Subject: Solar weeding robot for row crops

Hello,

We weed sugar beet and vegetables for growers under contract. Spraying whole fields wastes most of the herbicide, and hand hoeing no longer pays. We want a driverless, solar-powered weeding robot that finds single weeds and spot-sprays them. We would take twelve a year.

It should treat a strip at least 1.8 m wide, in rows 350 to 700 mm apart, and deal with 3000 weeds an hour, landing the spray within 25 mm of each. Crops up to 200 mm tall must pass underneath unharmed. It carries 30 litres of spray. It has to climb 8 degrees with full tanks, reach 0.6 m/s, and stop within 0.5 m when somebody presses a stop button. A dead robot must still be pushable.

Power is 380 W of solar panels and a 25.6 V battery, the voltage our service vans support. On a clear day it should work eight hours without a charger. Expect rain, mud, spray mist and hosing down.

Dry mass should stay under 160 kg, to spare the soil. Standing with its wheels straight, it may be 2.5 m wide. Made ready for carriage, it must pass under a 1.5 m beam. Our tractor carrier lifts a machine from below and locks it with two ISO 730 category 1 pins, 22 mm thick and 718 mm apart.

We are aiming at 20,000 euros a machine for parts and labour, with no more than 5,000 euros of tooling in total.

The builder is an ordinary farm machinery firm. It has machine tools, presses, tube benders, welding and painting, and regular suppliers for castings, forgings, plastics, rubber, printed parts and electronics.

Regards,
Operations, field services

The designer's answer:

**What the field asks**

The parts add up to about 138 kg against a budget of 130 kg, so I size for 168 kg with full tanks. On 8 degrees the slope pulls 168 × 9.81 × sin 8° = 229 N. Soft soil at a tenth of the weight adds about 163 N. That is 392 N to push.

3000 weeds an hour from two nozzle heads leaves 2.4 s for each weed. The panels fix the roof, and the carriage height forces anything tall to fold.

**Layout**

| Question | Chosen | Alternative, and why it loses |
|---|---|---|
| Panels | two of 190 W side by side, on a roof of 1700 × 2200 | end to end: 975 wide and 3.2 m long, narrower than the strip |
| Reaching weeds | two three-armed deltas | one delta: at 42° of rod skew, 900 mm of reach needs rods of at least 900 × cos 30° / sin 42° = 1165 mm; with 470 mm arms, its parked nozzles then hang only some 70 mm above the soil, in the crop |
| | | fixed nozzle bar: 36 valves at 50 mm pitch, and it must hang above a 200 mm crop, while an arm can dip between rows |
| Steering | two driven front wheels, two casters | four driven and steered wheels: eight motors instead of two |
| Frame | aluminium | steel in the same sections adds some 80 kg to about 42 kg of frame and brackets |

The roof is a welded ring of 25 × 50 tube with four slotted 40 × 40 cross rails. Leg brackets, delta bridges and panels are bolted to the rails with slot nuts, so the brackets slide to set the track from 1860 to 2020 mm. Camera and deltas share this frame, so leg flex moves both together.

**Two deltas under one roof**

The bases lie 520 mm either side of the middle and are staggered by 200 mm, so that elbows pass each other. With 470 mm upper arms and 860 mm rods, each head reaches from the middle to 1000 mm out. With the nozzles 40 mm above the soil, the worst arm then stands 84° down, within its 85° stroke.

Level arms carry about 3.4 N m of gravity: 0.8 kg at 0.2 m, plus a third of 1.2 kg at 0.47 m. A 2.5 N m gear motor drives each shoulder through a 16 to 48 tooth belt. After losses that gives 7 N m rated and 15 N m peak.

The motor lies inboard, parallel to the shoulder, which keeps its 1.1 kg off the arm. At peak the belt pulls 15 / 0.0382 = 393 N, and the nearer 6002 bearing takes 606 N from it, before pretension. Rods snap onto ball studs and springs hold them, so a collision pops a rod off.

**Wheels that push, hold and let go**

Each wheel needs 392 × 0.215 / 2 = 42 N m. The gear motor gives 45 rated and 75 peak, and turns the 430 mm tyre at 30 rpm, or 0.68 m/s.

The gearbox carries no wheel load. A 25 mm axle runs in two 6205 bearings 45 mm apart, and the outer one takes some 810 N when the robot stands. At peak the ground pushes with 349 N, which makes 349 × 0.774 = 270 N m where the leg enters its post. The 50 × 50 × 3 leg sees 32 MPa there, and 7 MPa more from the wheel's 90 mm offset.

The spring brake slips at 50 to 56 N m at the wheel. I keep it under 60 N m, which would lift the casters: the centre of mass is estimated 320 mm behind the front axle and 940 mm high. That is only 7% to spare on an estimate. The larger front tyres that the crop needs raise the limit to 168 × 9.81 × 320 / 940 × 0.249 / 2 = 70 N m, so on them the brake must still slip at 50 to 56 N m, with 25% to spare. A knob releases the brake for pushing, and its contact keeps the stop circuit open.

**Spray, battery and electronics in the nose**

Two 15 litre tanks flank a roofed bay with battery, computer, charger and a gasketed control box. Each tank drops out on its tray. One driver board design serves all eight axes, which saves development and spares.

**Twelve a year: no injection moulds**

| Pieces | Material | Process and what it asks |
|---|---|---|
| Ring, posts, front legs, upper arms, mast | 6063-T6 | sawn tube; straight pieces |
| Cross rails | 6063-T6 | slotted stock, sawn, ends tapped and reamed |
| Bracket plates, nose, bridges, electronics box | 5052-H32 | laser and bend; one thickness per piece |
| Leg feet, delta bases, cheeks, arm hubs, platforms | 6061-T6 | milled; few set-ups |
| Bearing housings, spacers | 6061-T6 | turned |
| Wheel hubs, drive axles | C45 | turned, keyed |
| Caster forks | S235, stem S355 | sawn, cut and turned, then welded |
| Guards, domes, rod ends, hood, driver boxes, motor covers | PA12 | powder printed |
| Delta covers | ASA | sheet formed over one raised tool; drafted walls |
| Box gaskets | EPDM sponge | laser cut |

The tooling limit decides this: 24 delta covers a year can't pay for an injection mould. Wheels, gear motors, pulleys, panels, tanks, pumps and valves are bought.

**Lines that must follow the arms**

Motor cables run down inside the front legs. Clips hold hoses and feeds along the bridges. At each delta a gland grips two 4 mm hoses. They hang in a turn over 300 mm long, where the lowest stroke needs about 240.

**Building and servicing**

Ring, brackets, forks and nose are welded and painted first. The rear posts are bored after welding, so the caster cartridges fit. The lock lugs are drilled and tapped in the same set-up, as their pins have only 0.3 mm of play each way in the casters' caps. Shims take up welding errors at rails and front legs.

Rails, delta heads and nose go in next, then brackets, legs and casters, arms, mast, panels and tanks. A bent arm comes off with two screws, once its rods are unsnapped and any lines untied. With its three arms off, its screws out and the valve leads unplugged, a delta cover drops and bares the motors and belt guards.

**Check against the brief**

- Strip of 1.8 m: met, 2.0 m.
- Rows 350 to 700 mm: met by sliding the brackets; at 350 the tyre's edge stays 86 mm from the row's line.
- 3000 weeds an hour, within 25 mm: to be tested.
- Crop of 200 mm: **missed at the front drives.** Parked nozzles stand about 445 mm up, but the leg feet clear only 166 mm and the motor covers 178 mm. At 350 or 500 mm spacing a row runs under each cover. The sealed drive stays in line with the axle, so the front tyres must grow to at least 2 × (200 + 49) = 498 mm, plus twice what they flatten and sink, on shorter legs. The gear motor then needs 249 / 215 = 1.16 times the torque at 30 / 1.16 = 26 rpm, which keeps 0.68 m/s, and costs more.
- 30 litres: met.
- 8 degrees: to be tested on soft soil; by calculation 42 of the 45 N m rated, with 75 at peak.
- 0.6 m/s: met, 0.68.
- Stop in 0.5 m: to be tested; 0.42 m by calculation down 10 degrees, where the tilt sensor stops the robot. There the brake leaves (2 × 50 / 0.215 − 286) / 168 = 1.07 m/s², and the robot gains speed from 0.68 m/s during 0.1 s of delay. On the larger tyres the brake leaves (2 × 50 / 0.249 − 286) / 168 = 0.69 m/s². That takes 0.34 m from 0.68 m/s, but the delay makes it 0.60 m. Down slopes over 8 degrees the controller therefore keeps to 0.5 m/s, for 0.39 m.
- Pushable when dead: not shown yet. The release knobs free the brakes, and soft level soil takes 168 × 9.81 × 0.1 = 165 N, but the drag of the 100:1 gearboxes comes on top and must be measured on a sample gear motor.
- 380 W and 25.6 V: met.
- Eight hours of sun: to be tested.
- Rain, mud and hosing: to be tested. Shoulder motors and camera have no sealing class yet, behind slotted covers and in a hood open below, nor have the pumps and spray valves, so all of these must be ordered sealed.
- Under 160 kg dry: met, about 138 kg by estimate, over my own budget.
- Width 2.5 m: met, 2203 mm over the hole plugs, and about 2.27 m over the elbows with all arms raised.
- Height 1.5 m folded: met, about 1300 mm.
- Carrier pins: met, 22.5 mm holes in faces 718 mm apart.
- 20,000 euros and 5,000 of tooling: not costed. Bought drives, six equal shoulders, one driver board and parts without injection moulds serve it. Quotes must settle both sums before release, including any mould for the tanks, which are shaped to the nose.

Other weak spots: the light frame gives an estimated 20 mm at the wheels under rated traction. That stays open: if the spray misses its 25 mm when the robot starts and stops, legs and brackets must become stiffer. The brake sits close below the tipping limit. A caster that swings sideways reaches 1343 mm from the middle, or 1368 mm at the widest track, which on the carrier is in traffic. A spring pin behind each rear post therefore drops 4 mm into the caster's cap and locks it straight. At work its knob holds it up, so whoever loads the robot has to let both pins down and try the casters by hand.

The model below still has the small front tyres, with their legs and gear motors. Next:

1. Choose front tyres and gear motors, and redraw the legs.
2. Order the gear motors with brakes that still slip at 50 to 56 N m at the wheel, and try brakes and lower speed downhill with full tanks.

Both hold up release: the first for the crop, the second for people.

design.py (build123d, millimetres) builds the pieces and their assembly, and ends with product, the parts list, where each made piece names the folder of its shop programs. Its other words: bodies: what moves as one, the first standing still; joins: how the copies of a body hold; joints: a tree, each at 0 in the pose drawn; stops: copies that meet at the end of a range; loops: pins that close a linkage; couples: gears, screws, belts and cables; rolls: how it runs on the floor; springs: their two ends; cables: drawn only; order: each copy with the way it comes from, and how far; show: about six seconds of the product at work; along: threaded on before the wire is fixed; carries: the load of its use; yearly: how many are made in a year; spec: the ratings, loads, sizes and flows of such a product; drives: what moves each axis; tools: tool points with their payload. Part 1 of 5:

FILE: design.py
"""Solar weeding robot: a panel roof on two driven wheels and two casters, with a camera mast and two delta spray arms.

The robot drives toward -x. Its left side is -y.
"""

import math
from collections import defaultdict, namedtuple

from build123d import *


# ---------------------------------------------------------------- roof
ROOF_L, ROOF_W = 1700, 2200
ROOF_Z = 1160  # underside of the cross rails
EDGE_W, EDGE_H, EDGE_WALL = 25, 50, 2.5  # tube of the black ring
EDGE_ACCESS = 16  # driver hole in the ring's outer wall, under a plug
RAIL, RAIL_CORNER, RAIL_CORE = 40, 4, 6.8  # slotted section 40 x 40, slot 8
RAIL_VOID, RAIL_VOID_AT = 6.6, 14.9  # hollows in its corners
SLOT_OPEN, SLOT_LIP, SLOT_DEEP, SLOT_WIDE, SLOT_FLOOR = 8, 4.5, 12.2, 20, 12.4  # groove for slot 8 nuts
RAIL_SHIM_T = 2  # at each end of a cross rail; the sheet is picked, 0.5 to 3.5, to suit the ring as welded
RAIL_L = ROOF_W - 2 * (EDGE_W + RAIL_SHIM_T)
DOWEL_D, DOWEL_BORE, DOWEL_L, DOWEL_FLANGE_D, DOWEL_FLANGE = 12, 8.4, 14, 15.5, 4  # a hollow dowel round each rail's end screw takes the shear, 7 kN
NOSE_RAIL, FRONT_RAIL, REAR_RAIL, CASTER_RAIL = RAILS_X = (-735, -485, 575, 765)
RAIL_MID, RAIL_TOP = ROOF_Z + RAIL / 2, ROOF_Z + RAIL
PANEL_L, PANEL_W, PANEL_H, PANEL_X = 1610, 975, 40, -15
PANEL_GAP = 150  # between the panels, for the folded mast
PANEL_LIP, PANEL_FLANGE, LAMINATE_T = 10, 24, 3
PANEL_PIN_Y, PANEL_SLOT = (PANEL_W - PANEL_FLANGE) / 2, (14, 9)  # pins in the frame's mounting slots leave a panel 3 each way, and it lies 5 from the ring
CELL, CELL_PITCH, CELL_COLUMNS, CELL_ROWS = 152, 157, 10, 6
CLAMP_L, CLAMP_W, CLAMP_T, CLAMP_HOOK, CLAMP_SHELF, CLAMP_BOLT = 30, 23, 3, 8, 20, 12
PAD_T, RUBBER_GAP, FOAM_GAP = 3, 2.4, 2  # pads and gaskets: solid rubber is squeezed 20%, foam 33%

# ---------------------------------------------------------------- leg brackets
TRACK = 1970  # set from 1860 to 2020 by sliding the brackets along the cross rails, for rows 350 to 700 apart
FRONT_X = -560
PLATE_T = 8
POST, POST_CORNER, POST_L = 60, 2, 378
FRONT_POST_WALL, REAR_POST_WALL = 4, 5
REAR_POST_BORE, REAR_POST_BORE_L = 52, 122  # bored after welding, for the caster's cartridge
POST_FOOT = ROOF_Z - PLATE_T - POST_L
STRUT_W, STRUT_T = 56, 3
# A strut, from the top of its post's axis: x of its back at the top and at the foot, then its window's corner and tip.
FRONT_STRUT = dict(top=-197, foot=-66, corner=-164, tip=-315)
REAR_STRUT = dict(top=-138, foot=-50, corner=-103, tip=-205)
BAR_W, BAR_WALL, BAR_SHORT = 50, 2, 10
FRONT_BAR_H, REAR_BAR_H = 25, 15
BRACE, BRACE_WALL, BRACE_ANGLE, BRACE_DROP = 30, 2, 40, 349
BRACE_L = BRACE_DROP / math.cos(math.radians(BRACE_ANGLE))
BRACE_VENT = 3  # under a brace's foot, lets the air out while it is welded shut, and drains it
# Top plates, from the post's axis, y inboard
FRONT_PLATE = [(-200, -58, 8), (-155, -58, 8), (-135, -38, 8), (95, -38, 8), (95, 355, 8), (-26, 355, 8), (-26, 52, 4), (-40, 38, 4), (-135, 38, 8), (-155, 58, 8), (-200, 58, 8)]
FRONT_PLATE_WINDOW = [(0, 62, 10), (68, 62, 10), (68, 235, 10), (0, 235, 10)]
FRONT_PLATE_BOLTS = [(NOSE_RAIL - FRONT_X, -44), (NOSE_RAIL - FRONT_X, 44), (FRONT_RAIL - FRONT_X, 0), (FRONT_RAIL - FRONT_X, 325)]
REAR_PLATE = [(-208, -50, 8), (-42, -50, 8), (-30, -62, 8), (37, -62, 8), (37, 45, 8), (22, 60, 8), (22, 380, 8), (-22, 380, 8), (-22, 74, 8), (-46, 50, 8), (-208, 50, 8)]
REAR_PLATE_BOLTS = [(REAR_RAIL - CASTER_RAIL, 0), (0, -47), (0, 363)]
LEG_CABLE_HOLE, LEG_CABLE_Y = 19, 12
HOLDERS = {(FRONT_RAIL, -1): (-700, -400, 400, 700), (FRONT_RAIL, 1): (-260, 0, 260), (REAR_RAIL, -1): (-260, 0, 260), (CASTER_RAIL, -1): (-170,)}  # for cables and hoses, by rail and face
HITCH_T, HITCH_W, HITCH_DROP, HITCH_FOOT, HITCH_BOLTS = 6, 50, 62, 82, (38, 68)
HITCH_HOLE, HITCH_SPAN = 22.5, 718  # ISO 730 category 1 pins lock the robot to a tractor's carrier, which lifts it under the rails

# ---------------------------------------------------------------- front legs and wheel drives (z outboard from the leg's middle, y up)
FRONT_TYRE_D, FRONT_TYRE_W, FRONT_BEAD, FRONT_RIM_D, FRONT_RIM_W = 430, 98, 254, 270, 64  # 3.50-10
LUG_H, LUGS, LUG_W, LUG_SKEW = 8, 15, 16, 35
WHEEL_OUT = 90  # leg to the middle of the tyre
LEG_Y = TRACK / 2 - WHEEL_OUT
LEG, LEG_WALL, LEG_START, LEG_L = 50, 3, 62, 823
LEG_BOLTS_Z = (960, 1070)
SHIM_W, SHIM_L, SHIM_T = 44, 320, 0.8  # on all four faces of a leg in its post; the sheet is picked, 0.3 to 1.5, to suit the bore as welded
SHIM_Z = POST_FOOT + SHIM_L / 2 + 2
LEG_SLEEVE = (13, 8.5, LEG + 2 * SHIM_T)  # carries a bolt's pull through the hollow leg
TONGUE_CORNER, TONGUE_LEAD = 2, 1  # of every tongue in a raw tube: it clears corners of R3, and has 0.6 of play or more, which epoxy fills
FOOT_D, FOOT_NECK, FOOT_TONGUE, FOOT_TOP = 98, 44, 43.3, 132
FOOT_BOLTS_Y, FOOT_BOLT_Z = (82, 116), 11
FOOT_GROOVE_W, FOOT_GROOVE_Z = 14, 2  # the motor cable's way
TRACTION_D, TRACTION_FACE, TRACTION_PILOT, TRACTION_PCD, TRACTION_SHAFT = 62, 8, 40, 52, 14
TRACTION_LENGTHS = (70, 72, 16, 30)  # gearbox, motor, encoder, brake
RELEASE_D, RELEASE_L, RELEASE_GRIP, RELEASE_HOLE = 19, 35, 14, 25  # a quarter turn of this knob lifts the brake, so that a dead robot can be pushed
RELEASE_SWITCH_D, RELEASE_SWITCH_L = 40, 14  # holds the stop circuit open while the knob is turned
TRACTION_CABLE_D, TRACTION_CABLE_Y, TRACTION_PLUG_Z = 8, 38, -86
HOUSING_D, HOUSING_PILOT, HOUSING_PILOT_H, HOUSING_FLANGE, HOUSING_END, HOUSING_PCD = 64, 66, 3, 10, 95, 82
AXLE_BEARING = (25, 52, 15)  # 6205
AXLE_BEARINGS_Z, AXLE_SEAL, AXLE_SEAL_Z = (26, 71), (40, 52, 7), 87
AXLE_START, AXLE_COLLAR, AXLE_END, AXLE_SOCKET = 16, 33, 115.5, 36
AXLE_KEYWAY, AXLE_RELIEF_D, AXLE_RELIEF_L = (20, 41), 20, 6  # the keyway is slotted from a counterbore into an undercut, where its chips break
AXLE_KEY, AXLE_KEY_Z, TRACTION_KEY, TRACTION_KEY_Z = (8, 7, 25), 101, (5, 5, 28), 31  # DIN 6885 A
KEY_SINK, KEY_RISE = {3: 1.8, 5: 3, 8: 4}, {3: 1.4, 5: 2.3, 8: 3.3}  # DIN 6885 depths in shaft and hub
HUB_D, HUB_FLANGE_Z, HUB_FACE, HUB_PILOT, HUB_END, WHEEL_PCD, DISC_T = 122, 96, 108, 50, 116, 100, 3
CAN_BORE, CAN_WALL, CAN_L, CAN_FLANGE, CAN_PCD, CAN_LAP = 68, 2.5, 182, 5, 85, 10
GASKET_STOP = (4.3, 8, FOAM_GAP)  # bore, outside and height of the spacers that a gasket's screws clamp on
VALVE_R, VALVE_ANGLE = 100, 100

# ---------------------------------------------------------------- casters (from the foot of the rear post)
REAR_TYRE_D, REAR_TYRE_W, REAR_BEAD, REAR_RIM_D, REAR_RIM_W = 370, 76, 202, 218, 50  # 3.00-8
REAR_NOTCHES, REAR_RIM_HOLES, REAR_RIM_HOLE_R, REAR_HUB_L = 60, 24, 88, 60
SWIVEL_BEARING, REAR_BEARING = (25, 47, 12), (20, 42, 12)  # 6005 and 6004
SWIVEL_D, SWIVEL_L, SWIVEL_FLANGE_D, SWIVEL_FLANGE, SWIVEL_BORE = REAR_POST_BORE - 0.1, 124, 58, 4, 34
SWIVEL_SCREWS_Z = (36, 88)
STEM_COLLAR_D, STEM_COLLAR, CAP, CAP_T = 31, 3, 48, 8
REAR_LEG, REAR_LEG_WALL, REAR_LEG_RAKE, REAR_LEG_L = 40, 2, 9.5, 366
TRAIL, BLADE_RAKE, BLADE_W, BLADE_T, BLADE_R = 173, 25, 24, 6, 8
BLADE_CRANK, BLADE_L, FORK_W = (196, 230), 272, 88
SPACER_D = 26
LOCK_OUT, LOCK_EAR, LOCK_THREAD = 50, 24, (12, 1.5, 13)  # a spring pin, so far behind the swivel's axis, drops into the leg cap's ear and locks the caster straight for carriage

# ---------------------------------------------------------------- delta arms (from a shoulder: x outward, y along its axis)
DELTA_Y, SHOULDER_Z, SHOULDER_R = 520, 1085, 170
UPPER_L, ROD_L, ROD_SPAN, PLATFORM_R = 470, 860, 100, 70
ARM_UP, ARM_DOWN = -5, 85  # stroke, downward from level
DELTA_SHIFT = 100  # the bases are staggered, so that their elbows pass each other
DELTA_MID = (FRONT_RAIL + REAR_RAIL) / 2
# middle of the base, bearing of the first arm, and where the platform stands
DELTAS = {"left": ((DELTA_MID - DELTA_SHIFT, -DELTA_Y), 15, (-110, -110, 218)), "right": ((DELTA_MID + DELTA_SHIFT, DELTA_Y), 180, (122, 708, 230))}
BRIDGE_L, BRIDGE_W, BRIDGE_H, BRIDGE_T, BRIDGE_BOLT_Y = REAR_RAIL - FRONT_RAIL - RAIL, 290, 38, 3, 128
BRIDGE_WINDOWS, BRIDGE_WINDOW = ((-410, 120), (240, 70), (400, 160)), 190  # middle and length of each; width
FLANGE_CLIPS = (-440, -220, 0, 220, 440)  # edge clips along a bridge's inboard flange
SUCTION_CLIPS = {"left": FLANGE_CLIPS[:3], "right": FLANGE_CLIPS[4:]}  # and along its outboard one, as far as the pump
CLIP_EYE, CLIP_RISE, CLIP_LANES = (20, 10), 9, {"feed": -5, "rear stop": 2.5, "hose": 7.5}  # the eye, its middle above the edge, and where each line lies in it
GLAND_THREAD, GLAND_H, GLAND_HOLE = (16, 1.5, 8), 25, 16.2  # M16
HOSE_GLAND_AT, HOSE_PITCH = (175, 36), 4.8  # grips both hoses in the bridge's floor, above the first arm
# From there they hang in one turn beside that arm, over 300 long to its first tie, where the lowest stroke needs 240: places and headings
HOSE_LOOP, HOSE_ONTO_ARM, HOSE_LANDS = [((130, 39, 20), (1, 0.3, -0.4)), ((146, 70, 6), (-0.25, 1, -0.35)), ((110, 92, -8), (-1, -0.1, -0.3))], ((76, 42, 26), (0.1, -1, -0.2)), 112
BASE_T, BASE_TIP, BASE_WAIST, BASE_BOLT_R, BASE_CABLE_HOLE, BASE_GROOVE = 8, 222, 150, 118, 60, 2
BASE_WINDOW, BASE_WINDOW_R, BASE_EYE, BASE_EYE_R = 56, 110, 26, 165  # lightening
CHEEK_T, CHEEK_Y, CHEEK_NOSE = 12, 20, 24
CHEEK_TOP = ROOF_Z - BASE_T + BASE_GROOVE - SHOULDER_Z
DRIVE_CHEEK_SCREWS, IDLE_CHEEK_SCREWS, COVER_SCREWS_Z = (-105, 8), (-12, 30), (36, 56)
CHEEK_WINDOW, CHEEK_WINDOW_AT = (32, 78), (-42, 19)  # lightening, between the belt guard's slots, which the cheek shuts
SHOULDER_BEARING, CHEEK_LIP_D = (15, 32, 9), 28  # 6002
HOME_SWITCH_AT, HOME_SWITCH_GAP = (32, 3), 1.5
BELT_PITCH, BELT_W, BELT_TEETH, SMALL_TEETH, LARGE_TEETH, BELT_CENTRES = 5, 15, 70, 16, 48, 91.4  # HTD 5M
BELT_TRAVEL = 3  # the motor slides so far in slots, to fit and tension the belt
BELT_BACK, BELT_LAND, BELT_TOOTH = 1.17, 0.57, [(0.6, 1.9), (1.3, 1.2), (1.7, 0)]
PULLEY_Y, PULLEY_HUB, PULLEY_FLANGE, PULLEY_FACE = 33, 8, 1.5, 17
PULLEY_END = PULLEY_Y + PULLEY_HUB + PULLEY_FLANGE + PULLEY_FACE
SERVO_D, SERVO_FACE, SERVO_PILOT, SERVO_PCD, SERVO_SHAFT, SERVO_SHAFT_L = 52, 27, 26, 40, 10, 32
SERVO_LENGTHS = (45, 40, 25, 12)  # gearbox, motor, brake, encoder
SHAFT_HEAD_D, SHAFT_HEAD, PULLEY_KEY_Y = 20, 3, 45
SHAFT_KEY, SERVO_KEY, SERVO_KEY_Z = (5, 5, 20), (3, 3, 18), 20  # DIN 6885 A
GUARD_Y, GUARD_RADII, GUARD_WALL, GUARD_CHAMFER = (37.5, 66.5), (42.5, 20.5), 1.5, 4  # belt guard
GUARD_SLOTS, GUARD_SCREWS, GUARD_EAR = (36, 22), [(-58, 73), (-30, 73)], 3
ARM_W, ARM_H, ARM_WALL, ARM_START, ARM_SHORT = 35, 20, 1.5, 66, 18
TONGUE_W, TONGUE_H, TONGUE_L = 31.4, 16.4, 32
# An arm's root laps under its hub's pad, on two dowels and two screws that a driver reaches through the cover's slot
ARM_HUB_D, ARM_PAD, ARM_LAP, ARM_RISER, ARM_BLEND = 34, 12, (23, 54), 58, 7
ARM_SCREWS, ARM_DOWELS_X, ARM_DOWEL = [(40, -10), (40, 10)], (28, 47), (4, 14)
PLUG_D, ELBOW_PIN_D = 22, 12
ARM_TIES = {0: (175, 340), 2: (200,)}  # by arm of a delta: where its ties sit
ROD_TIES, HOSE_D, LEAD_D = (130, 430, 730), 4, 3
WRIST_LOOP = 240  # free length of a hose or lead from a rod's last tie to the valve dome
BALL_D, BALL_NECK, BALL_RISE, BALL_THREAD = 10, 5, 11, 12.5  # DIN 71803 C10, M6
ROD_D, ROD_BORE, ROD_END_L, ROD_END_SPIGOT, EYE_D, EYE_T = 10, 8, 42, 22, 17, 8
CUP_PLAY, FINGER_X, FINGER_Y, FINGER_W, FINGER_SLIT = 0.15, (3, 6.5), (-2.6, 6), 4.5, 0.7  # each finger catches 0.4 behind the ball
FINGER_T, FINGER_ROOT, FINGER_PLAY = 1, 0.8, 0.3  # its blade, the radius at its root, and its gap to the ball, which bears on the cup alone
SPRING_AT, SPRING_D, SPRING_WIRE, SPRING_L, SPRING_FREE, SPRING_COILS = 34, 7.5, 1, 85, 62, 48  # pulls 15 to 20 N
SPRING_EYE_D, SPRING_EYE_T, SPRING_EYE_HOLE, SPRING_EYE_Y = 4.8, 1.8, 1.6, (ROD_SPAN - SPRING_L) / 2  # takes the spring's hook
PLATFORM_T, PLATFORM_D, PLATFORM_POCKET, PLATFORM_FLOOR, PLATFORM_LUG = 10, 114, 88, 3, 8
DOME_H, DOME_WALL, DOME_SCREW_R, DOME_HOLE, VALVE_Y, VALVE_SOCKET_X = 58, 2, 49, 6, 16, -13
COVER_R, COVER_WAIST, COVER_CORNER, COVER_H, COVER_CHAMFER, COVER_INSET = 232, 198, 85, 137, 45, 62
COVER_DRAFT, COVER_WALL, COVER_BLEND, COVER_TOP = 3, 2.6, 10, ROOF_Z - 1
COVER_SLOT_W, COVER_SLOT_R, COVER_SLOT_TOP = 44, 134, 27
RIM_SCREW_Y, RIM_SCREW_DROP = 95, 19  # a screw near the end of each flat side of the cover, under its rim
RIM_BRACKET_W, RIM_BRACKET_H, RIM_BRACKET_X = 16, 20, (126, 141)  # takes that screw, from the base
PUMP_X, PUMP_BOLT_Y = 300, 38  # on the bridge

# ---------------------------------------------------------------- boards and their sealed boxes
BOARD_T, STANDOFF_H, TALL_PLUG, LOW_PLUG = 1.6, 6, 15, 7
DRIVER, DRIVER_HOLES = (100, 70), (92, 62)
DRIVER_PLUGS = {"motor": (40, -13), "bus in": (-22, 17), "bus out": (-39, 17), "home": (36, 25), "spare": (36, -30)}
CONTROL, CONTROL_GRID = (160, 140), (76, 66)  # on three rows of three standoffs
CONTROL_HOLES = [(a * CONTROL_GRID[0], b * CONTROL_GRID[1]) for a in (-1, 0, 1) for b in (-1, 0, 1)]
CONTROL_PLUGS = {"battery": (66, 48), "front stop": (48, 18), "rear stop": (48, 6), "computer": (66, -6), "right delta": (48, -18), "receiver": (70, -30), "left delta": (48, -42),
                 "left wheel": (-70, 36), "right wheel": (-70, -36), "left release": (-51, 12), "right release": (-51, -12)}
CONTROL_FUSES = {"left delta": (26, -38.3), "right delta": (26, -14.3), "left wheel": (-65, 14), "right wheel": (-65, -14)}
POWER_TURNS = {"motor": 90, "bus in": 90, "bus out": 90, "left delta": 0, "right delta": 0, "left wheel": 270, "right wheel": 270}  # of the Mega-Fit plugs
PEG_D, PEG_BACK, PEG_SPAN, MOTOR_PEG_SPAN, FUSE_PEG_D = 3, 2.3, 16, 21.8, 2.4  # pegs of these plugs and of the fuse holders
# A split cable entry closes round finished leads, whose plugs have gone through the window behind it
ENTRY, ENTRY_WINDOW, ENTRY_SCREWS, ENTRY_PITCH = (144, 30, 14), (118, 18), (132, 16), 12
BOX_LEADS = {"right wheel": TRACTION_CABLE_D, "left delta": 9, "receiver": 4, "right delta": 9, "computer": 5, "rear stop": 5, "front stop": 5, "left wheel": TRACTION_CABLE_D, "plus": 7, "minus": 7}
TUB_LEADS = {"spare 1": LEAD_D, "motor 1": 6, "home 1": LEAD_D, "spare 3": LEAD_D, "motor 3": 6, "home 3": LEAD_D, "spare 2": 4, "motor 2": 6, "home 2": LEAD_D, "feed": 9}
# The driver box on each bridge holds that delta's three boards, out of the spray
TUB, TUB_X, TUB_WALL, TUB_FLANGE, TUB_FLANGE_T, TUB_BOSS, TUB_PAD, TUB_ENTRY_Z = (152, 228, 56), -410, 3, 12, 6, 4, 6, 34
TUB_BOARDS = {1: (-20, -73), 3: (-20, 0), 2: (-20, 73)}  # by arm
TUB_FEET = (TUB[0] + TUB_FLANGE, 190)
INSERT = {3: (4, 4), 4: (5, 6)}  # heat-set inserts: outside, length
# The electronics box stands upright in the nose, with its lid to the rear: its x runs to the right, its y up
BOX, BOX_AT, BOX_FLANGE, BOX_ENTRY_Z = (300, 156, 90), (-705, -45), 16, 60
BUFFER_D, BUFFER_H, BUFFER_STUD = 20, 20, 6
BOX_BUFFERS = [(x, z) for x in (-120, 120) for z in (22, 66)]
CONTROL_AT, WHEEL_DRIVERS_AT = (56, 0), {"left": (-90, 36), "right": (-90, -36)}

# ---------------------------------------------------------------- nose
SHEET_T = 2
NOSE_W, NOSE_TOP, NOSE_FLOOR = 1500, RAIL_MID - EDGE_H / 2, 955  # width
NOSE_FRONT, NOSE_BROW, NOSE_CHIN, NOSE_REAR, NOSE_LIP = (-955, 1005), -915, -868, -600, 14
NOSE_TUCK, NOSE_SCREWS_X, NOSE_SCREWS_Y = -822, (EDGE_W - ROOF_L) / 2, (-728, -270, 270, 728)  # its top is screwed under the roof ring
BAY_Y, BULKHEAD_TAB, BULKHEAD_FLANGE, BULKHEAD_BOLT, DRAIN_Y = 358, 70, 30, 16, 340
LID_GROMMETS, LID_GROMMET_HOLE = {"Camera grommet": ((-800, -110), 4), "Antenna grommet": ((-785, 56), 5)}, 19  # in the lid of the middle bay: place and cable
LIP_CLIPS = (-300, -130, 40)  # edge clips on that lid's lip
DECK = NOSE_FLOOR + SHEET_T
TANK_W, TANK_Y, TANK_FRONT, TANK_REAR, TANK_TOP, TANK_WALL = 330, 555, -934, -635, 1143, 3  # 15 litres and 5% of air
NECK_X, NECK_BORE, NECK_TOP, NECK_CONE, NECK_SLOT = -912, 100, 1190, (1040, 1110), 120  # upright, in front of the roof, so that a can pours into it
SUMP_X, SUMP_D, SUMP_MOUTH, TANK_LOW, TANK_FALL = -660, 30, 945, 958, 3  # the floor falls 3 degrees to the drain cock
COCK_THREAD, COCK_PLUG_Z, COCK_HOSE = (16.7, 1.337, 10), -28, (28, 0, -15)  # G3/8
TANK_SCREWS_X, TANK_SCREW_Y, TRAY_SCREW_Y = (-840, -665), 145, 180
TANK_PLAY, TANK_WINDOW_CHIN, TRAY_W, TRAY_CHIN, TRAY_REAR = 3, 82, 380, 95, -608  # on its tray, a tank drops out through a window in the nose
BATTERY, BATTERY_AT, STRAP_W, STRAP_FOOT, STRAP_PAD = (195, 166, 150), (-736, 240), 50, 26, 25
# Sealed units with fins, screwed flat on the nose's floor, which takes their heat: middle, size, and the edge that their sockets stand on
MODULES = {"Vision computer": ((-668, -288), (105, 125, 45), -1), "Solar charger": ((-806, -278), (100, 140, 50), 1), "GNSS receiver": ((-812, -158), (80, 70, 30), 1)}
MODULE_SOCKETS, MODULE_SOCKET_H, MODULE_INSET = (20, 0, -20), 8, 12
RADIO_AT, RADIO_D, RADIO_H = (-884, -120), 48, 105  # on the brow, from where it sees over the panels
PANEL_HOLE, FRONT_STOP_Y, MAIN_SWITCH_Y, SWITCH_UP = 22.3, 240, 146, 85  # 22 mm panel devices
STATION, STATION_BASE_H, STATION_H, STATION_SCREWS, STATION_PASS = 68, 27, 53, (40, 54), 24  # sealed stop stations; a gland in the back passes through the sheet
STOP_BRACKET_W, STOP_BRACKET_DROP, STOP_BRACKET_X, STOP_BRACKET_BOLT_Y = 116, 44, -22, 46

# ---------------------------------------------------------------- mast
MAST_PIVOT, MAST_LEAN = (-815, 1238), 4.5
MAST_D, MAST_WALL, MAST_STUB, MAST_L = 28, 2, 24, 1015
MAST_FOOT_W, MAST_FOOT_BASE, MAST_FOOT_H, MAST_CHEEK, MAST_CHEEK_REAR, MAST_FOOT_BOLT_Y = 90, 10, 50, 7.7, 40, 32
MAST_PLAY = 0.3  # each side, before the paint; the hinge's lock nut is drawn up until it is gone
MAST_DIP = 2.5  # folded, it lies so far below level, and the robot is 1300 high
STAY, STAY_WALL, STAY_Y, STAY_PIVOT_Z, STAY_ON_MAST, STAY_END = 20, 2, -25, 1221, 311, 10
STAY_PARK = 190  # a second hole keeps the pin while the mast is folded
STAY_FOOT_T, STAY_FOOT_BOLTS_Y, ANTENNA_Y = 3, (-8, 15), 38
HOOD_AT, HOOD_WALL, HOOD_SLEEVE_D, HOOD_EARS_Z, HOOD_EAR_X = 891, 2.5, 36, (9, 111), 24
# height, front, back, half width
HOOD_ROWS = [(16, -106, 13, 46), (38, -105, 14, 46), (60, -103, 15, 45.5), (82, -99, 15.5, 44), (103, -93, 16, 41.5), (122, -86, 16.5, 38), (140, -76, 16.5, 33),
             (156, -63, 16, 27), (169, -48, 14, 20), (178, -32, 9, 12.5), (183, -19, -1, 5)]
HOOD_RIM = ((-104, 47), (-19, 26))
CAMERA_AT, CAMERA_TILT, CAMERA_SCREW_Y = (-46, 112), 20, 22

# ---------------------------------------------------------------- shop sizes
PITCH = {3: 0.5, 4: 0.7, 5: 0.8, 6: 1, 8: 1.25, 10: 1.5}
CLEAR = {3: 3.4, 4: 4.5, 5: 5.5, 6: 6.6, 8: 9, 10: 11}
CLINCH = {4: (5.4, 7.9, 2), 6: (8.7, 11, 4)}  # self-clinching nuts: hole, outside, height
LEAD = 0.5  # lead-in chamfer
SEAT_PRESS = 0.02  # of an outer ring in its seat, N7
X, Y, Z = Vector(1, 0, 0), Vector(0, 1, 0), Vector(0, 0, 1)
ON, UNDER = (Align.CENTER, Align.CENTER, Align.MIN), (Align.CENTER, Align.CENTER, Align.MAX)


# ================================================================ features that many pieces share
def sin(angle):
    return math.sin(math.radians(angle))


def cos(angle):
    return math.cos(math.radians(angle))


def tan(angle):
    return math.tan(math.radians(angle))


def polar(radius, count, start=0):
    return [(radius * cos(start + 360 * k / count), radius * sin(start + 360 * k / count)) for k in range(count)]


def corners(size, middle=(0, 0)):
    return [(middle[0] + a * size[0] / 2, middle[1] + b * size[1] / 2) for a in (-1, 1) for b in (-1, 1)]


def facing(point, way, across=None):
    """A place at the point whose z points that way."""
    return Location(Plane(origin=point, x_dir=across, z_dir=way))


Bore = namedtuple("Bore", "at way d depth tap tap_depth pitch blind ream sink", defaults=(0, 0, 0, False, False, 0))


def drilled(d, at, way, depth, **more):
    """A hole that starts at a face and runs that way."""
    return Bore(Vector(at), Vector(way), d, depth, **more)


def tapped(m, at, way, depth, blind=True, pitch=0):
    pitch = pitch or PITCH[m]
    return drilled(round(m - pitch + 0.001, 1), at, way, depth + blind * math.ceil(3 * pitch), tap=m, tap_depth=depth, pitch=pitch, blind=blind)


def drill(holes):
    """Cuts the holes into the part in hand; threads are plain, at their major diameter."""
    for h in holes:
        wide, deep = (h.tap, h.tap_depth) if h.tap else (h.d, h.depth)
        half = [(0, -1), (h.sink / 2, -1), (h.sink / 2, 0), (wide / 2, (h.sink - wide) / 2)] if h.sink else [(0, -1), (wide / 2, -1)]
        if h.blind:
            half += [(wide / 2, deep)] + [(h.d / 2, deep), (h.d / 2, h.depth)] * bool(h.tap) + [(0, h.depth + 0.3 * h.d)]
        else:
            half += [(wide / 2, deep + 1), (0, deep + 1)]
        add(facing(h.at, h.way) * spun(half), mode=Mode.SUBTRACT)


def threads(holes):
    return [{"male": False, "d": h.tap, "pitch": h.pitch, "from": list(h.at), "to": list(h.at + h.way * h.tap_depth)} for h in holes if h.tap]


def outline(points, plane=Plane.XY):
    """A face through corners (x, y) or (x, y, radius)."""
    at, edges, ends = [Vector(*p[:2]) for p in points], [], []
    for k, p in enumerate(points):
        back, on = (at[k - 1] - at[k]).normalized(), (at[(k + 1) % len(at)] - at[k]).normalized()
        radius, half = p[2] if len(p) > 2 else 0, back.get_angle(on) / 2
        ends.append((at[k] + back * radius / tan(half), at[k] + on * radius / tan(half)))
        if radius:
            edges.append(Edge.make_three_point_arc(ends[k][0], at[k] + (back + on).normalized() * (radius / sin(half) - radius), ends[k][1]))
    edges += [Edge.make_line(ends[k - 1][1], ends[k][0]) for k in range(len(at)) if (ends[k - 1][1] - ends[k][0]).length > 1e-6]
    face = Face(Wire(edges))
    return plane * (face if face.normal_at().Z > 0 else -face)


def folded(path, thick, radius, plane):
    """The section of a bent sheet. The path is one of its faces, and the metal lies to the left of it."""
    at = [Vector(*p) for p in path]
    ways = [(b - a).normalized() for a, b in zip(at, at[1:])]
    face, back = [], []
    for k, p in enumerate(at):
        a, b = ways[max(k - 1, 0)], ways[min(k, len(ways) - 1)]
        q, turn = p + Z.cross(a + b) * thick / (1 + a.dot(b)), a.cross(b).Z
        bent = abs(turn) > 1e-6
        face.append((p.X, p.Y, bent * (radius + thick * (turn > 0))))
        back.append((q.X, q.Y, bent * (radius + thick * (turn < 0))))
    return outline(face + back[::-1], plane)


def spun(half):
    """A solid of revolution about z from its half section (radius, z)."""
    return Solid.revolve(outline(half, Plane.XZ), 360, Axis.Z)


def stepped(steps, inside=False, lead=LEAD):
    """The line (radius, z) along turned steps (diameter, from, to), with a chamfer on every edge that stands out."""
    line, way = [], -1 if inside else 1
    for k, (d, z0, z1) in enumerate(steps):
        proud = [not 0 <= j < len(steps) or (d - steps[j][0]) * way > 2 * lead for j in (k - 1, k + 1)]
        line += [(d / 2 - way * lead, z0), (d / 2, z0 + lead)] if proud[0] else [(d / 2, z0)]
        line += [(d / 2, z1 - lead), (d / 2 - way * lead, z1)] if proud[1] else [(d / 2, z1)]
    return line


def turned(outside, inside=None, lead=LEAD):
    """The half section of a turned piece."""
    bore = stepped(inside, True, lead) if inside else [(0, outside[0][1]), (0, outside[-1][2])]
    return outline(stepped(outside, lead=lead) + bore[::-1], Plane.XZ)


def box_section(w, h, wall, corner=0, plane=Plane.XY):
    with BuildSketch(plane) as section:
        RectangleRounded(w, h, corner) if corner else Rectangle(w, h)
        Rectangle(w - 2 * wall, h - 2 * wall, mode=Mode.SUBTRACT)
    return section.sketch


def block(x, y, z, mode=Mode.ADD):
    """A box between two values on each axis."""
    with Locations((sum(x) / 2, sum(y) / 2, sum(z) / 2)):
        Box(abs(x[1] - x[0]), abs(y[1] - y[0]), abs(z[1] - z[0]), mode=mode)


def barrel(d, z0, z1, at=(0, 0), mode=Mode.ADD):
    with Locations((*at, (z0 + z1) / 2)):
        Cylinder(d / 2, abs(z1 - z0), mode=mode)


def key_place(shaft_d, key, z):
    """Where a key lies on a shaft along z: on its +x side."""
    return facing((shaft_d / 2 - KEY_SINK[key[0]], 0, z), X, Z)


def key_seat(shaft_d, key, z):
    with BuildSketch(Plane(key_place(shaft_d, key, z))) as seat:
        SlotOverall(key[2], key[0])
    return seat.sketch


def hub_keyway(bore, width, z0, z1):
    block((0, bore / 2 + KEY_RISE[width]), (-width / 2, width / 2), (z0, z1), Mode.SUBTRACT)


def tongue(place, w, h, length):
    """Goes into a raw tube along the place's z, with rounded corners and a lead-in."""
    with BuildPart() as one:
        with BuildSketch():
            RectangleRounded(w, h, TONGUE_CORNER)
        extrude(amount=length)
        chamfer(one.faces().sort_by(Axis.Z)[-1].edges(), TONGUE_LEAD)
    return place * one.part


def fits(bearing):
    """Shaft, seat and width for a bearing."""
    return bearing[0], bearing[1] - SEAT_PRESS, bearing[2]


def mouths(part, radius):
    """A part's round edges of that radius."""
    return part.edges().filter_by(GeomType.CIRCLE).filter_by(lambda e: abs(e.radius - radius) < 1e-3)


# ================================================================ roof
SIDE_RAIL_HOLES = [h for x in RAILS_X for h in (drilled(EDGE_ACCESS, (x, -EDGE_W / 2, 0), Y, EDGE_WALL), drilled(DOWEL_D, (x, EDGE_W / 2, 0), -Y, EDGE_WALL, ream=True))]


def edge_tube(length, holes=()):
    """A side of the roof ring along x, mitred, with its outer face toward -y."""
    with BuildPart() as tube:
        extrude(box_section(EDGE_W, EDGE_H, EDGE_WALL, plane=Plane.YZ), length / 2, both=True)
        plan = [(-length / 2, -EDGE_W / 2), (length / 2, -EDGE_W / 2), (length / 2 - EDGE_W - 1, EDGE_W / 2 + 1), (EDGE_W + 1 - length / 2, EDGE_W / 2 + 1)]
        extrude(outline(plan), EDGE_H, both=True, mode=Mode.INTERSECT)
        drill(holes)
    return tube.part


def make_side_rail():
    return edge_tube(ROOF_L, SIDE_RAIL_HOLES)


FRONT_END_HOLES = [h for y in NOSE_SCREWS_Y for h in (drilled(EDGE_ACCESS, (y, 0, EDGE_H / 2), -Z, EDGE_WALL), drilled(CLEAR[6], (y, 0, -EDGE_H / 2), Z, EDGE_WALL))]


def make_front_end_rail():
    return edge_tube(ROOF_W, FRONT_END_HOLES)


def make_end_rail():
    return edge_tube(ROOF_W)


def rail_section():
    face, lip, floor = RAIL / 2, RAIL / 2 - SLOT_LIP, RAIL / 2 - SLOT_DEEP
    half = [(face + 1, SLOT_OPEN / 2), (lip, SLOT_OPEN / 2), (lip, SLOT_WIDE / 2), (floor + (SLOT_WIDE - SLOT_FLOOR) / 2, SLOT_WIDE / 2), (floor, SLOT_FLOOR / 2)]
    with BuildSketch() as section:
        RectangleRounded(RAIL, RAIL, RAIL_CORNER)
        with PolarLocations(0, 4):
            add(outline(half + [(u, -v) for u, v in half[::-1]]), mode=Mode.SUBTRACT)
        with Locations(*corners((2 * RAIL_VOID_AT, 2 * RAIL_VOID_AT))):
            RectangleRounded(RAIL_VOID, RAIL_VOID, 2, mode=Mode.SUBTRACT)
        Circle(RAIL_CORE / 2, mode=Mode.SUBTRACT)
    return section.sketch


CROSS_RAIL_HOLES = [tapped(8, (0, 0, side * RAIL_L / 2), -side * Z, 35) for side in (-1, 1)]
DOWEL_SEATS = [drilled(DOWEL_D, (0, 0, side * RAIL_L / 2), -side * Z, DOWEL_L - EDGE_WALL + 1, blind=True, ream=True) for side in (-1, 1)]


def make_cross_rail():
    with BuildPart() as rail:
        extrude(rail_section(), RAIL_L / 2, both=True)
        drill(CROSS_RAIL_HOLES + DOWEL_SEATS)
    return rail.part


def make_rail_shim():
    """Drops in between a cross rail and the ring, and the dowel keeps it."""
    with BuildPart() as shim:
        with BuildSketch():
            RectangleRounded(RAIL, RAIL, RAIL_CORNER)
            Circle(DOWEL_D / 2 + 0.25, mode=Mode.SUBTRACT)
        extrude(amount=RAIL_SHIM_T)
    return shim.part


DOWEL_OUTSIDE = [(DOWEL_D - 0.02, -DOWEL_L, 0), (DOWEL_FLANGE_D, 0, DOWEL_FLANGE)]
DOWEL_INSIDE = [(DOWEL_BORE, -DOWEL_L, DOWEL_FLANGE)]


def make_rail_dowel():
    """Its flange lies on the ring's inner wall and is the screw's washer."""
    with BuildPart() as dowel:
        revolve(turned(DOWEL_OUTSIDE, DOWEL_INSIDE, SPACER_LEAD), Axis.Z)
    return dowel.part


# from the panel's lower edge: x away from the panel, y up
CLAMP_JAW = PANEL_H + RUBBER_GAP
CLAMP_SECTION = [(-CLAMP_HOOK, CLAMP_JAW), (0, CLAMP_JAW), (0, 0), (CLAMP_W, 0), (CLAMP_W, CLAMP_SHELF), (CLAMP_T, CLAMP_SHELF), (CLAMP_T, CLAMP_JAW + CLAMP_T), (-CLAMP_HOOK, CLAMP_JAW + CLAMP_T)]
CLAMP_HOLES = [drilled(CLEAR[8], (CLAMP_BOLT, CLAMP_SHELF, 0), -Y, CLAMP_SHELF)]


def make_panel_clamp():
    with BuildPart() as clamp:
        extrude(outline(CLAMP_SECTION), CLAMP_L / 2, both=True)
        drill(CLAMP_HOLES)
    return clamp.part


def pad(long, wide):
    with BuildPart() as cut:
        with BuildSketch():
            RectangleRounded(long, wide, 1)
        extrude(amount=PAD_T)
    return cut.part


def make_clamp_pad():
    return pad(CLAMP_L, CLAMP_HOOK - 1)


def make_hitch_lug():
    """Hangs under a cross rail; z = 0 is the rail's underside."""
    with BuildPart() as lug:
        extrude(folded([(HITCH_FOOT, 0), (0, 0), (0, -HITCH_DROP - HITCH_W / 2)], HITCH_T, BLADE_R, Plane.YZ), HITCH_W / 2, both=True)
        low = -HITCH_DROP - HITCH_W / 2
        extrude(outline([(-HITCH_W / 2, 1), (-HITCH_W / 2, low, 24), (HITCH_W / 2, low, 24), (HITCH_W / 2, 1)], Plane.XZ), HITCH_FOOT + 1, both=True, mode=Mode.INTERSECT)
        drill([drilled(HITCH_HOLE, (0, 0, -HITCH_DROP), Y, HITCH_T)] + [drilled(CLEAR[8], (0, y, 0), -Z, HITCH_T) for y in HITCH_BOLTS])
    return lug.part


def station_holes(place):
    """In the sheet behind a stop station: for its gland and its screws."""
    back = (place * Pos(0, 0, -1)).position - place.position
    return [drilled(d, (place * Pos(*p, 0)).position, back, SHEET_T) for d, p in [(STATION_PASS, (0, 0))] + [(CLEAR[4], p) for p in corners(STATION_SCREWS)]]


REAR_STATION = facing((STOP_BRACKET_X, 0, -STOP_BRACKET_DROP), X, Y)


def make_stop_bracket():
    """Carries the rear stop station under the last cross rail."""
    back, low = STOP_BRACKET_X - SHEET_T, -STOP_BRACKET_DROP - STATION / 2 - 2
    with BuildPart() as bracket:
        extrude(folded([(RAIL / 2, 0), (back, 0), (back, low)], SHEET_T, SHEET_T, Plane.XZ), STOP_BRACKET_W / 2, both=True)
        drill(station_holes(REAR_STATION) + [drilled(CLEAR[8], (0, s * STOP_BRACKET_BOLT_Y, 0), -Z, SHEET_T) for s in (-1, 1)])
    return bracket.part


# ================================================================ leg brackets
def make_front_top_plate():
    with BuildPart() as plate:
        with BuildSketch():
            add(outline(FRONT_PLATE))
            add(outline(FRONT_PLATE_WINDOW), mode=Mode.SUBTRACT)
            with Locations(*FRONT_PLATE_BOLTS):
                Circle(CLEAR[8] / 2, mode=Mode.SUBTRACT)
            with Locations((0, LEG_CABLE_Y)):
                Circle(LEG_CABLE_HOLE / 2, mode=Mode.SUBTRACT)
        extrude(amount=PLATE_T / 2, both=True)
    return plate.part


def make_rear_top_plate():
    with BuildPart() as plate:
        with BuildSketch():
            add(outline(REAR_PLATE))
            with Locations(*REAR_PLATE_BOLTS):
                Circle(CLEAR[8] / 2, mode=Mode.SUBTRACT)
        extrude(amount=PLATE_T / 2, both=True)
    return plate.part


FRONT_POST_HOLES = [drilled(CLEAR[8], (POST / 2, 0, z - POST_FOOT), -X, POST) for z in LEG_BOLTS_Z]
REAR_POST_HOLES = [drilled(CLEAR[6], (POST / 2, 0, z - SWIVEL_FLANGE), -X, REAR_POST_WALL) for z in SWIVEL_SCREWS_Z]


def post(wall, holes):
    with BuildPart() as tube:
        extrude(box_section(POST, POST, wall, POST_CORNER), POST_L)
        drill(holes)
    return tube.part


def make_front_post():
    return post(FRONT_POST_WALL, FRONT_POST_HOLES)


def make_rear_post():
    r = REAR_POST_BORE / 2
    with BuildPart() as tube:
        add(post(REAR_POST_WALL, REAR_POST_HOLES))
        add(spun([(0, 0), (r + LEAD, 0), (r, LEAD), (r, REAR_POST_BORE_L), (0, REAR_POST_BORE_L)]), mode=Mode.SUBTRACT)
    return tube.part


def strut_place(s):
    """A strut's own axes, from the top of its post: z up along its back."""
    return Pos(s["top"], 0, 0) * Rot(Y=-math.degrees(math.atan2(s["foot"] - s["top"], POST_L)))


def strut(s):
    """A channel from the foot of the post to the front of the top plate, open toward the post."""
    own = lambda x, z: (lambda p: (p.X, p.Z))((strut_place(s).inverse() * Pos(x, 0, z)).position)
    slope, bend = (s["foot"] - s["top"]) / POST_L, 2 * STRUT_T
    inset = bend * math.hypot(1, slope)
    top, foot = own(s["top"] + inset, 0), own(s["foot"] + inset, -POST_L)
    side = [(-1, top[1]), (-1, foot[1]), foot, own(-POST / 2, -POST_L), own(-POST / 2, s["tip"]), own(s["corner"], 0), top]
    with BuildPart() as channel:
        section = [(STRUT_W + 20, STRUT_W / 2), (0, STRUT_W / 2), (0, -STRUT_W / 2), (STRUT_W + 20, -STRUT_W / 2)]
        extrude(folded(section, STRUT_T, STRUT_T, Plane.XY), 2 * POST_L, both=True)
        extrude(outline(side, Plane.XZ), STRUT_W, both=True, mode=Mode.INTERSECT)
    return channel.part


def make_front_strut():
    return strut(FRONT_STRUT)


def make_rear_strut():
    return strut(REAR_STRUT)


def bar_length(s):
    return -s["top"] - POST / 2 - 2 * BAR_SHORT


def top_bar(s, height):
    with BuildPart() as bar:
        extrude(box_section(BAR_W, height, BAR_WALL, plane=Plane.YZ), -bar_length(s))
    return bar.part


def make_front_top_bar():
    return top_bar(FRONT_STRUT, FRONT_BAR_H)


def make_rear_top_bar():
    return top_bar(REAR_STRUT, REAR_BAR_H)


BRACE_HOLES = [drilled(BRACE_VENT, (0, BRACE / 2, 0), -Y, BRACE_WALL)]


def make_side_brace():
    """Along z from the post's face to the top plate, leaning toward +y."""
    with BuildPart() as brace:
        extrude(box_section(BRACE, BRACE, BRACE_WALL, plane=Plane.XY.offset(-BRACE)), BRACE_L + 2 * BRACE)
        split(bisect_by=Plane((0, 0, 0), z_dir=(0, cos(BRACE_ANGLE), sin(BRACE_ANGLE))))
        split(bisect_by=Plane((0, 0, BRACE_L), z_dir=(0, sin(BRACE_ANGLE), -cos(BRACE_ANGLE))))
        drill(BRACE_HOLES)
    return brace.part


LOCK_LUG_HOLES = [tapped(LOCK_THREAD[0], (0, LOCK_OUT - POST / 2, PLATE_T), -Z, PLATE_T, blind=False, pitch=LOCK_THREAD[1])]


def make_lock_lug():
    """Stands out along +y from the foot of a rear post, and takes the index plunger. Its thread is cut after welding, when the post is bored."""
    half, end = LOCK_EAR / 2, LOCK_OUT - POST / 2 + LOCK_EAR / 2
    with BuildPart() as lug:
        extrude(outline([(-half, 0), (half, 0), (half, end, half - 1), (-half, end, half - 1)]), PLATE_T)
        drill(LOCK_LUG_HOLES)
    return lug.part


# ================================================================ front legs and wheel drives
LEG_HOLES = ([drilled(CLEAR[8], (LEG / 2, y, FOOT_BOLT_Z), -X, LEG) for y in FOOT_BOLTS_Y]
             + [drilled(LEG_SLEEVE[0] + 0.1, (LEG / 2, z - FRONT_TYRE_D / 2, 0), -X, LEG) for z in LEG_BOLTS_Z])


def make_front_leg():
    with BuildPart() as leg:
        extrude(box_section(LEG, LEG, LEG_WALL, plane=Plane.XZ.offset(-LEG_START)), -LEG_L)
        drill(LEG_HOLES)
    return leg.part


def make_leg_shim():
    with BuildPart() as shim:
        with BuildSketch():
            RectangleRounded(SHIM_L, SHIM_W, 4)
            with Locations(*[(z - SHIM_Z, 0) for z in LEG_BOLTS_Z]):
                Circle(LEG_SLEEVE[0] / 2 + 0.25, mode=Mode.SUBTRACT)
        extrude(amount=SHIM_T)
    return shim.part


def lollipop(d, stem, top, blend):
    """A disc with a stem along +y, blended into it."""
    with BuildSketch() as face:
        Circle(d / 2)
        with Locations((0, top / 2)):
            Rectangle(stem, top)
        fillet(face.vertices().filter_by(lambda v: abs(abs(v.X) - stem / 2) < 1e-3 and v.Y < top - 1), blend)
    return face.sketch


FOOT_RECESS_Z = LEG / 2 - HOUSING_PILOT_H - 0.2
FOOT_SEAT_Z = FOOT_RECESS_Z - 5.3  # under the heads of the gearbox screws
FOOT_OUTER_HOLES = ([tapped(6, (*p, LEG / 2), -Z, 15) for p in polar(HOUSING_PCD / 2, 4, 45)]
                    + [drilled(CLEAR[5], (*p, FOOT_SEAT_Z), -Z, FOOT_SEAT_Z - TRACTION_FACE) for p in polar(TRACTION_PCD / 2, 4, 45)])
FOOT_INNER_HOLES = [tapped(4, (*p, -LEG / 2), Z, 12) for p in polar(CAN_PCD / 2, 4, 45)]
FOOT_CROSS_HOLES = [drilled(CLEAR[8], (FOOT_TONGUE / 2, y, FOOT_BOLT_Z), -X, FOOT_TONGUE) for y in FOOT_BOLTS_Y]


def make_leg_foot():
    with BuildPart() as foot:
        extrude(lollipop(FOOT_D, FOOT_NECK, LEG_START, 12), LEG / 2, both=True)
        add(tongue(facing((0, LEG_START, 0), Y, X), FOOT_TONGUE, FOOT_TONGUE, FOOT_TOP - LEG_START))
        barrel(TRACTION_D + 1, -LEG, TRACTION_FACE, mode=Mode.SUBTRACT)
        block((-FOOT_GROOVE_W / 2, FOOT_GROOVE_W / 2), (0, FOOT_TOP), (-LEG, FOOT_GROOVE_Z), Mode.SUBTRACT)
        barrel(TRACTION_PILOT, 0, LEG, mode=Mode.SUBTRACT)
        barrel(HOUSING_PILOT, FOOT_RECESS_Z, LEG, mode=Mode.SUBTRACT)
        chamfer([mouths(foot, HOUSING_PILOT / 2).sort_by(Axis.Z)[-1], mouths(foot, TRACTION_PILOT / 2).sort_by(Axis.Z)[0]], LEAD)
        for p in polar(TRACTION_PCD / 2, 4, 45):
            barrel(10, FOOT_SEAT_Z, FOOT_RECESS_Z, p, Mode.SUBTRACT)
        drill(FOOT_OUTER_HOLES + FOOT_INNER_HOLES + FOOT_CROSS_HOLES)
    return foot.part


AXLE_D, AXLE_SEAT, AXLE_BEARING_W = fits(AXLE_BEARING)
HOUSING_START, HOUSING_SEAT_Z = LEG / 2 - HOUSING_PILOT_H, LEG / 2 + HOUSING_FLANGE
AXLE_GAP = (AXLE_BEARINGS_Z[0] + AXLE_BEARING_W, AXLE_BEARINGS_Z[1])
HOUSING_OUTSIDE = [(HOUSING_PILOT - 0.04, HOUSING_START, LEG / 2), (FOOT_D, LEG / 2, HOUSING_SEAT_Z), (HOUSING_D, HOUSING_SEAT_Z, HOUSING_END)]
HOUSING_INSIDE = [(AXLE_SEAT, HOUSING_START, AXLE_GAP[0]), (AXLE_SEAT - 6, *AXLE_GAP), (AXLE_SEAT, AXLE_GAP[1], HOUSING_END)]
HOUSING_HOLES = [drilled(CLEAR[6], (*p, HOUSING_SEAT_Z), -Z, HOUSING_FLANGE) for p in polar(HOUSING_PCD / 2, 4, 45)]

def make_hub_housing():
    with BuildPart() as housing:
        revolve(turned(HOUSING_OUTSIDE, HOUSING_INSIDE), Axis.Z)
        drill(HOUSING_HOLES)
    return housing.part


AXLE_OUTSIDE = [(AXLE_COLLAR, AXLE_START, AXLE_BEARINGS_Z[0]), (AXLE_D, AXLE_BEARINGS_Z[0], AXLE_END)]
AXLE_HOLES = [drilled(TRACTION_SHAFT, (0, 0, AXLE_START), Z, AXLE_SOCKET, blind=True, ream=True), tapped(10, (0, 0, AXLE_END), -Z, 24)]
AXLE_MOUTH = [(AXLE_RELIEF_D, AXLE_START, AXLE_KEYWAY[0]), (TRACTION_SHAFT, *AXLE_KEYWAY)]
AXLE_RELIEF = (AXLE_KEYWAY[1], AXLE_KEYWAY[1] + AXLE_RELIEF_L)


def make_drive_axle():
    with BuildPart() as axle:
        revolve(turned(AXLE_OUTSIDE), Axis.Z)
        drill(AXLE_HOLES)
        add(spun([(0, AXLE_START), *stepped(AXLE_MOUTH, inside=True)[:-2], (0, AXLE_KEYWAY[0] + LEAD)]), mode=Mode.SUBTRACT)
        barrel(AXLE_RELIEF_D, *AXLE_RELIEF, mode=Mode.SUBTRACT)
        hub_keyway(TRACTION_SHAFT, TRACTION_KEY[0], *AXLE_KEYWAY)
        extrude(key_seat(AXLE_D, AXLE_KEY, AXLE_KEY_Z), AXLE_KEY[1], mode=Mode.SUBTRACT)
    return axle.part


HUB_START = AXLE_BEARINGS_Z[1] + AXLE_BEARING_W
HUB_OUTSIDE = [(AXLE_SEAL[0], HUB_START, HUB_FLANGE_Z), (HUB_D, HUB_FLANGE_Z, HUB_FACE), (HUB_PILOT - 0.2, HUB_FACE, HUB_END)]
HUB_INSIDE = [(AXLE_D, HUB_START, HUB_END)]
HUB_HOLES = [tapped(8, (*p, HUB_FACE), -Z, HUB_FACE - HUB_FLANGE_Z, blind=False) for p in polar(WHEEL_PCD / 2, 4, 80)]


def make_wheel_hub():
    """The seal runs on its boss, which is hardened and ground."""
    with BuildPart() as hub:
        revolve(turned(HUB_OUTSIDE, HUB_INSIDE), Axis.Z)
        hub_keyway(AXLE_D, AXLE_KEY[0], HUB_START, HUB_END)
        drill(HUB_HOLES)
    return hub.part


def can_room(grow=0):
    """The room round the traction motor, with the channel for its cable on top."""
    return lollipop(CAN_BORE + 2 * grow, 22 + 2 * grow, TRACTION_CABLE_Y + 10 + grow, 6 - grow)


def can_flange(hole):
    """It laps over the end of the leg, and so closes the cable's groove."""
    with BuildSketch() as flange:
        add(lollipop(FOOT_D, FOOT_NECK, LEG_START + CAN_LAP, 12))
        add(can_room(), mode=Mode.SUBTRACT)
        with Locations(*polar(CAN_PCD / 2, 4, 45)):
            Circle(hole / 2, mode=Mode.SUBTRACT)
    return flange.sketch


def make_motor_cover():
    with BuildPart() as can:
        extrude(can_room(CAN_WALL), -CAN_L)
        fillet(can.edges().filter_by(Axis.Z).group_by(Axis.Y)[-1], 6)
        chamfer(can.faces().sort_by(Axis.Z)[0].edges(), 2)
        extrude(can_room(), CAN_WALL - CAN_L, mode=Mode.SUBTRACT)
        extrude(can_flange(CLEAR[4]), -CAN_FLANGE)
        drill([drilled(RELEASE_HOLE, (0, 0, -CAN_L), Z, CAN_WALL)])
    return can.part


def make_cover_gasket():
    with BuildPart() as gasket:
        extrude(can_flange(GASKET_STOP[1]), -PAD_T)
    return gasket.part


# spacer tubes: outside, bore, length
SPACERS = {"Leg sleeve": LEG_SLEEVE,
           "Axle spacer": (AXLE_COLLAR, AXLE_D + 0.2, AXLE_GAP[1] - AXLE_GAP[0]),
           "Stem spacer": (STEM_COLLAR_D, SWIVEL_BEARING[0] + 0.2, SWIVEL_L - 2 * SWIVEL_BEARING[2]),
           "Hub spacer": (SPACER_D, REAR_BEARING[0] + 0.2, REAR_HUB_L - 2 * REAR_BEARING[2]),
           "Fork spacer": (SPACER_D, REAR_BEARING[0] + 0.2, (FORK_W - REAR_HUB_L) / 2),
           "Pulley spacer": (SHAFT_HEAD_D, SHOULDER_BEARING[0] + 0.2, PULLEY_Y - CHEEK_Y - SHOULDER_BEARING[2])}
SPACER_LEAD = 0.3


def spacer_steps(name):
    outside, bore, length = SPACERS[name]
    return [(outside, 0, length)], [(bore, 0, length)]


def spacer(name):
    with BuildPart() as tube:
        revolve(turned(*spacer_steps(name), SPACER_LEAD), Axis.Z)
    return tube.part


def make_leg_sleeve():
    return spacer("Leg sleeve")


def make_axle_spacer():
    return spacer("Axle spacer")


def make_stem_spacer():
    return spacer("Stem spacer")


def make_hub_spacer():
    return spacer("Hub spacer")


def make_fork_spacer():
    return spacer("Fork spacer")


def make_pulley_spacer():
    return spacer("Pulley spacer")


# ================================================================ casters
STEM_D, SWIVEL_SEAT, SWIVEL_BEARING_W = fits(SWIVEL_BEARING)
REAR_AXLE_D, RIM_SEAT, REAR_BEARING_W = fits(REAR_BEARING)
SWIVEL_OUTSIDE = [(SWIVEL_FLANGE_D, 0, SWIVEL_FLANGE), (SWIVEL_D, SWIVEL_FLANGE, SWIVEL_L)]
SWIVEL_INSIDE = [(SWIVEL_SEAT, 0, SWIVEL_BEARING_W), (SWIVEL_BORE, SWIVEL_BEARING_W, SWIVEL_L - SWIVEL_BEARING_W), (SWIVEL_SEAT, SWIVEL_L - SWIVEL_BEARING_W, SWIVEL_L)]
SWIVEL_HOLES = [tapped(6, (SWIVEL_D / 2, 0, z), -X, (SWIVEL_D - SWIVEL_BORE) / 2, blind=False) for z in SWIVEL_SCREWS_Z]


def make_swivel_housing():
    with BuildPart() as housing:
        revolve(turned(SWIVEL_OUTSIDE, SWIVEL_INSIDE), Axis.Z)
        drill(SWIVEL_HOLES)
    return housing.part


STEM_END = SWIVEL_L - 0.5
STEM_OUTSIDE = [(STEM_D - 0.2, -STEM_COLLAR - CAP_T, -STEM_COLLAR), (STEM_COLLAR_D, -STEM_COLLAR, 0), (STEM_D, 0, STEM_END)]
STEM_HOLES = [tapped(10, (0, 0, STEM_END), -Z, 24)]


def make_swivel_stem():
    with BuildPart() as stem:
        revolve(turned(STEM_OUTSIDE), Axis.Z)
        drill(STEM_HOLES)
    return stem.part


def make_leg_cap():
    with BuildPart() as cap:
        with BuildSketch():
            RectangleRounded(CAP, CAP, 4)
            with Locations((LOCK_OUT / 2, 0)):
                Rectangle(LOCK_OUT, LOCK_EAR)
            with Locations((LOCK_OUT, 0)):  # the ear for the index plunger's pin
                Circle(LOCK_EAR / 2)
                Circle(CLEAR[6] / 2, mode=Mode.SUBTRACT)
            Circle(STEM_D / 2, mode=Mode.SUBTRACT)
        extrude(amount=CAP_T)
    return cap.part


def make_rear_leg():
    with BuildPart() as leg:
        extrude(box_section(REAR_LEG, REAR_LEG, REAR_LEG_WALL, plane=Plane.XY.offset(-REAR_LEG_L)), REAR_LEG_L + REAR_LEG)
        split(bisect_by=Plane((0, 0, 0), z_dir=(-sin(REAR_LEG_RAKE), 0, -cos(REAR_LEG_RAKE))))
    return leg.part


def make_fork_blade():
    """From the axle up along z; its cranked end lies against the leg's side."""
    with BuildPart() as blade:
        path = [(REAR_LEG / 2, BLADE_L), (REAR_LEG / 2, BLADE_CRANK[1]), (FORK_W / 2, BLADE_CRANK[0]), (FORK_W / 2, -BLADE_W * 0.7)]
        extrude(folded(path, BLADE_T, BLADE_R, Plane.YZ), BLADE_W / 2, both=True)
        ends = [(-BLADE_W / 2, -BLADE_W * 0.7, 11), (BLADE_W / 2, -BLADE_W * 0.7, 11), (BLADE_W / 2, BLADE_L, 4), (-BLADE_W / 2, BLADE_L, 4)]
        extrude(outline(ends, Plane.XZ), FORK_W, both=True, mode=Mode.INTERSECT)
        drill([drilled(CLEAR[10], (0, FORK_W / 2, 0), Y, BLADE_T)])
    return blade.part


REAR_AXLE_OUTSIDE = [(REAR_AXLE_D, -FORK_W / 2, FORK_W / 2)]
REAR_AXLE_HOLES = [tapped(10, (0, 0, side * FORK_W / 2), -side * Z, 22) for side in (-1, 1)]


def make_rear_axle():
    with BuildPart() as axle:
        revolve(turned(REAR_AXLE_OUTSIDE), Axis.Z)
        drill(REAR_AXLE_HOLES)
    return axle.part
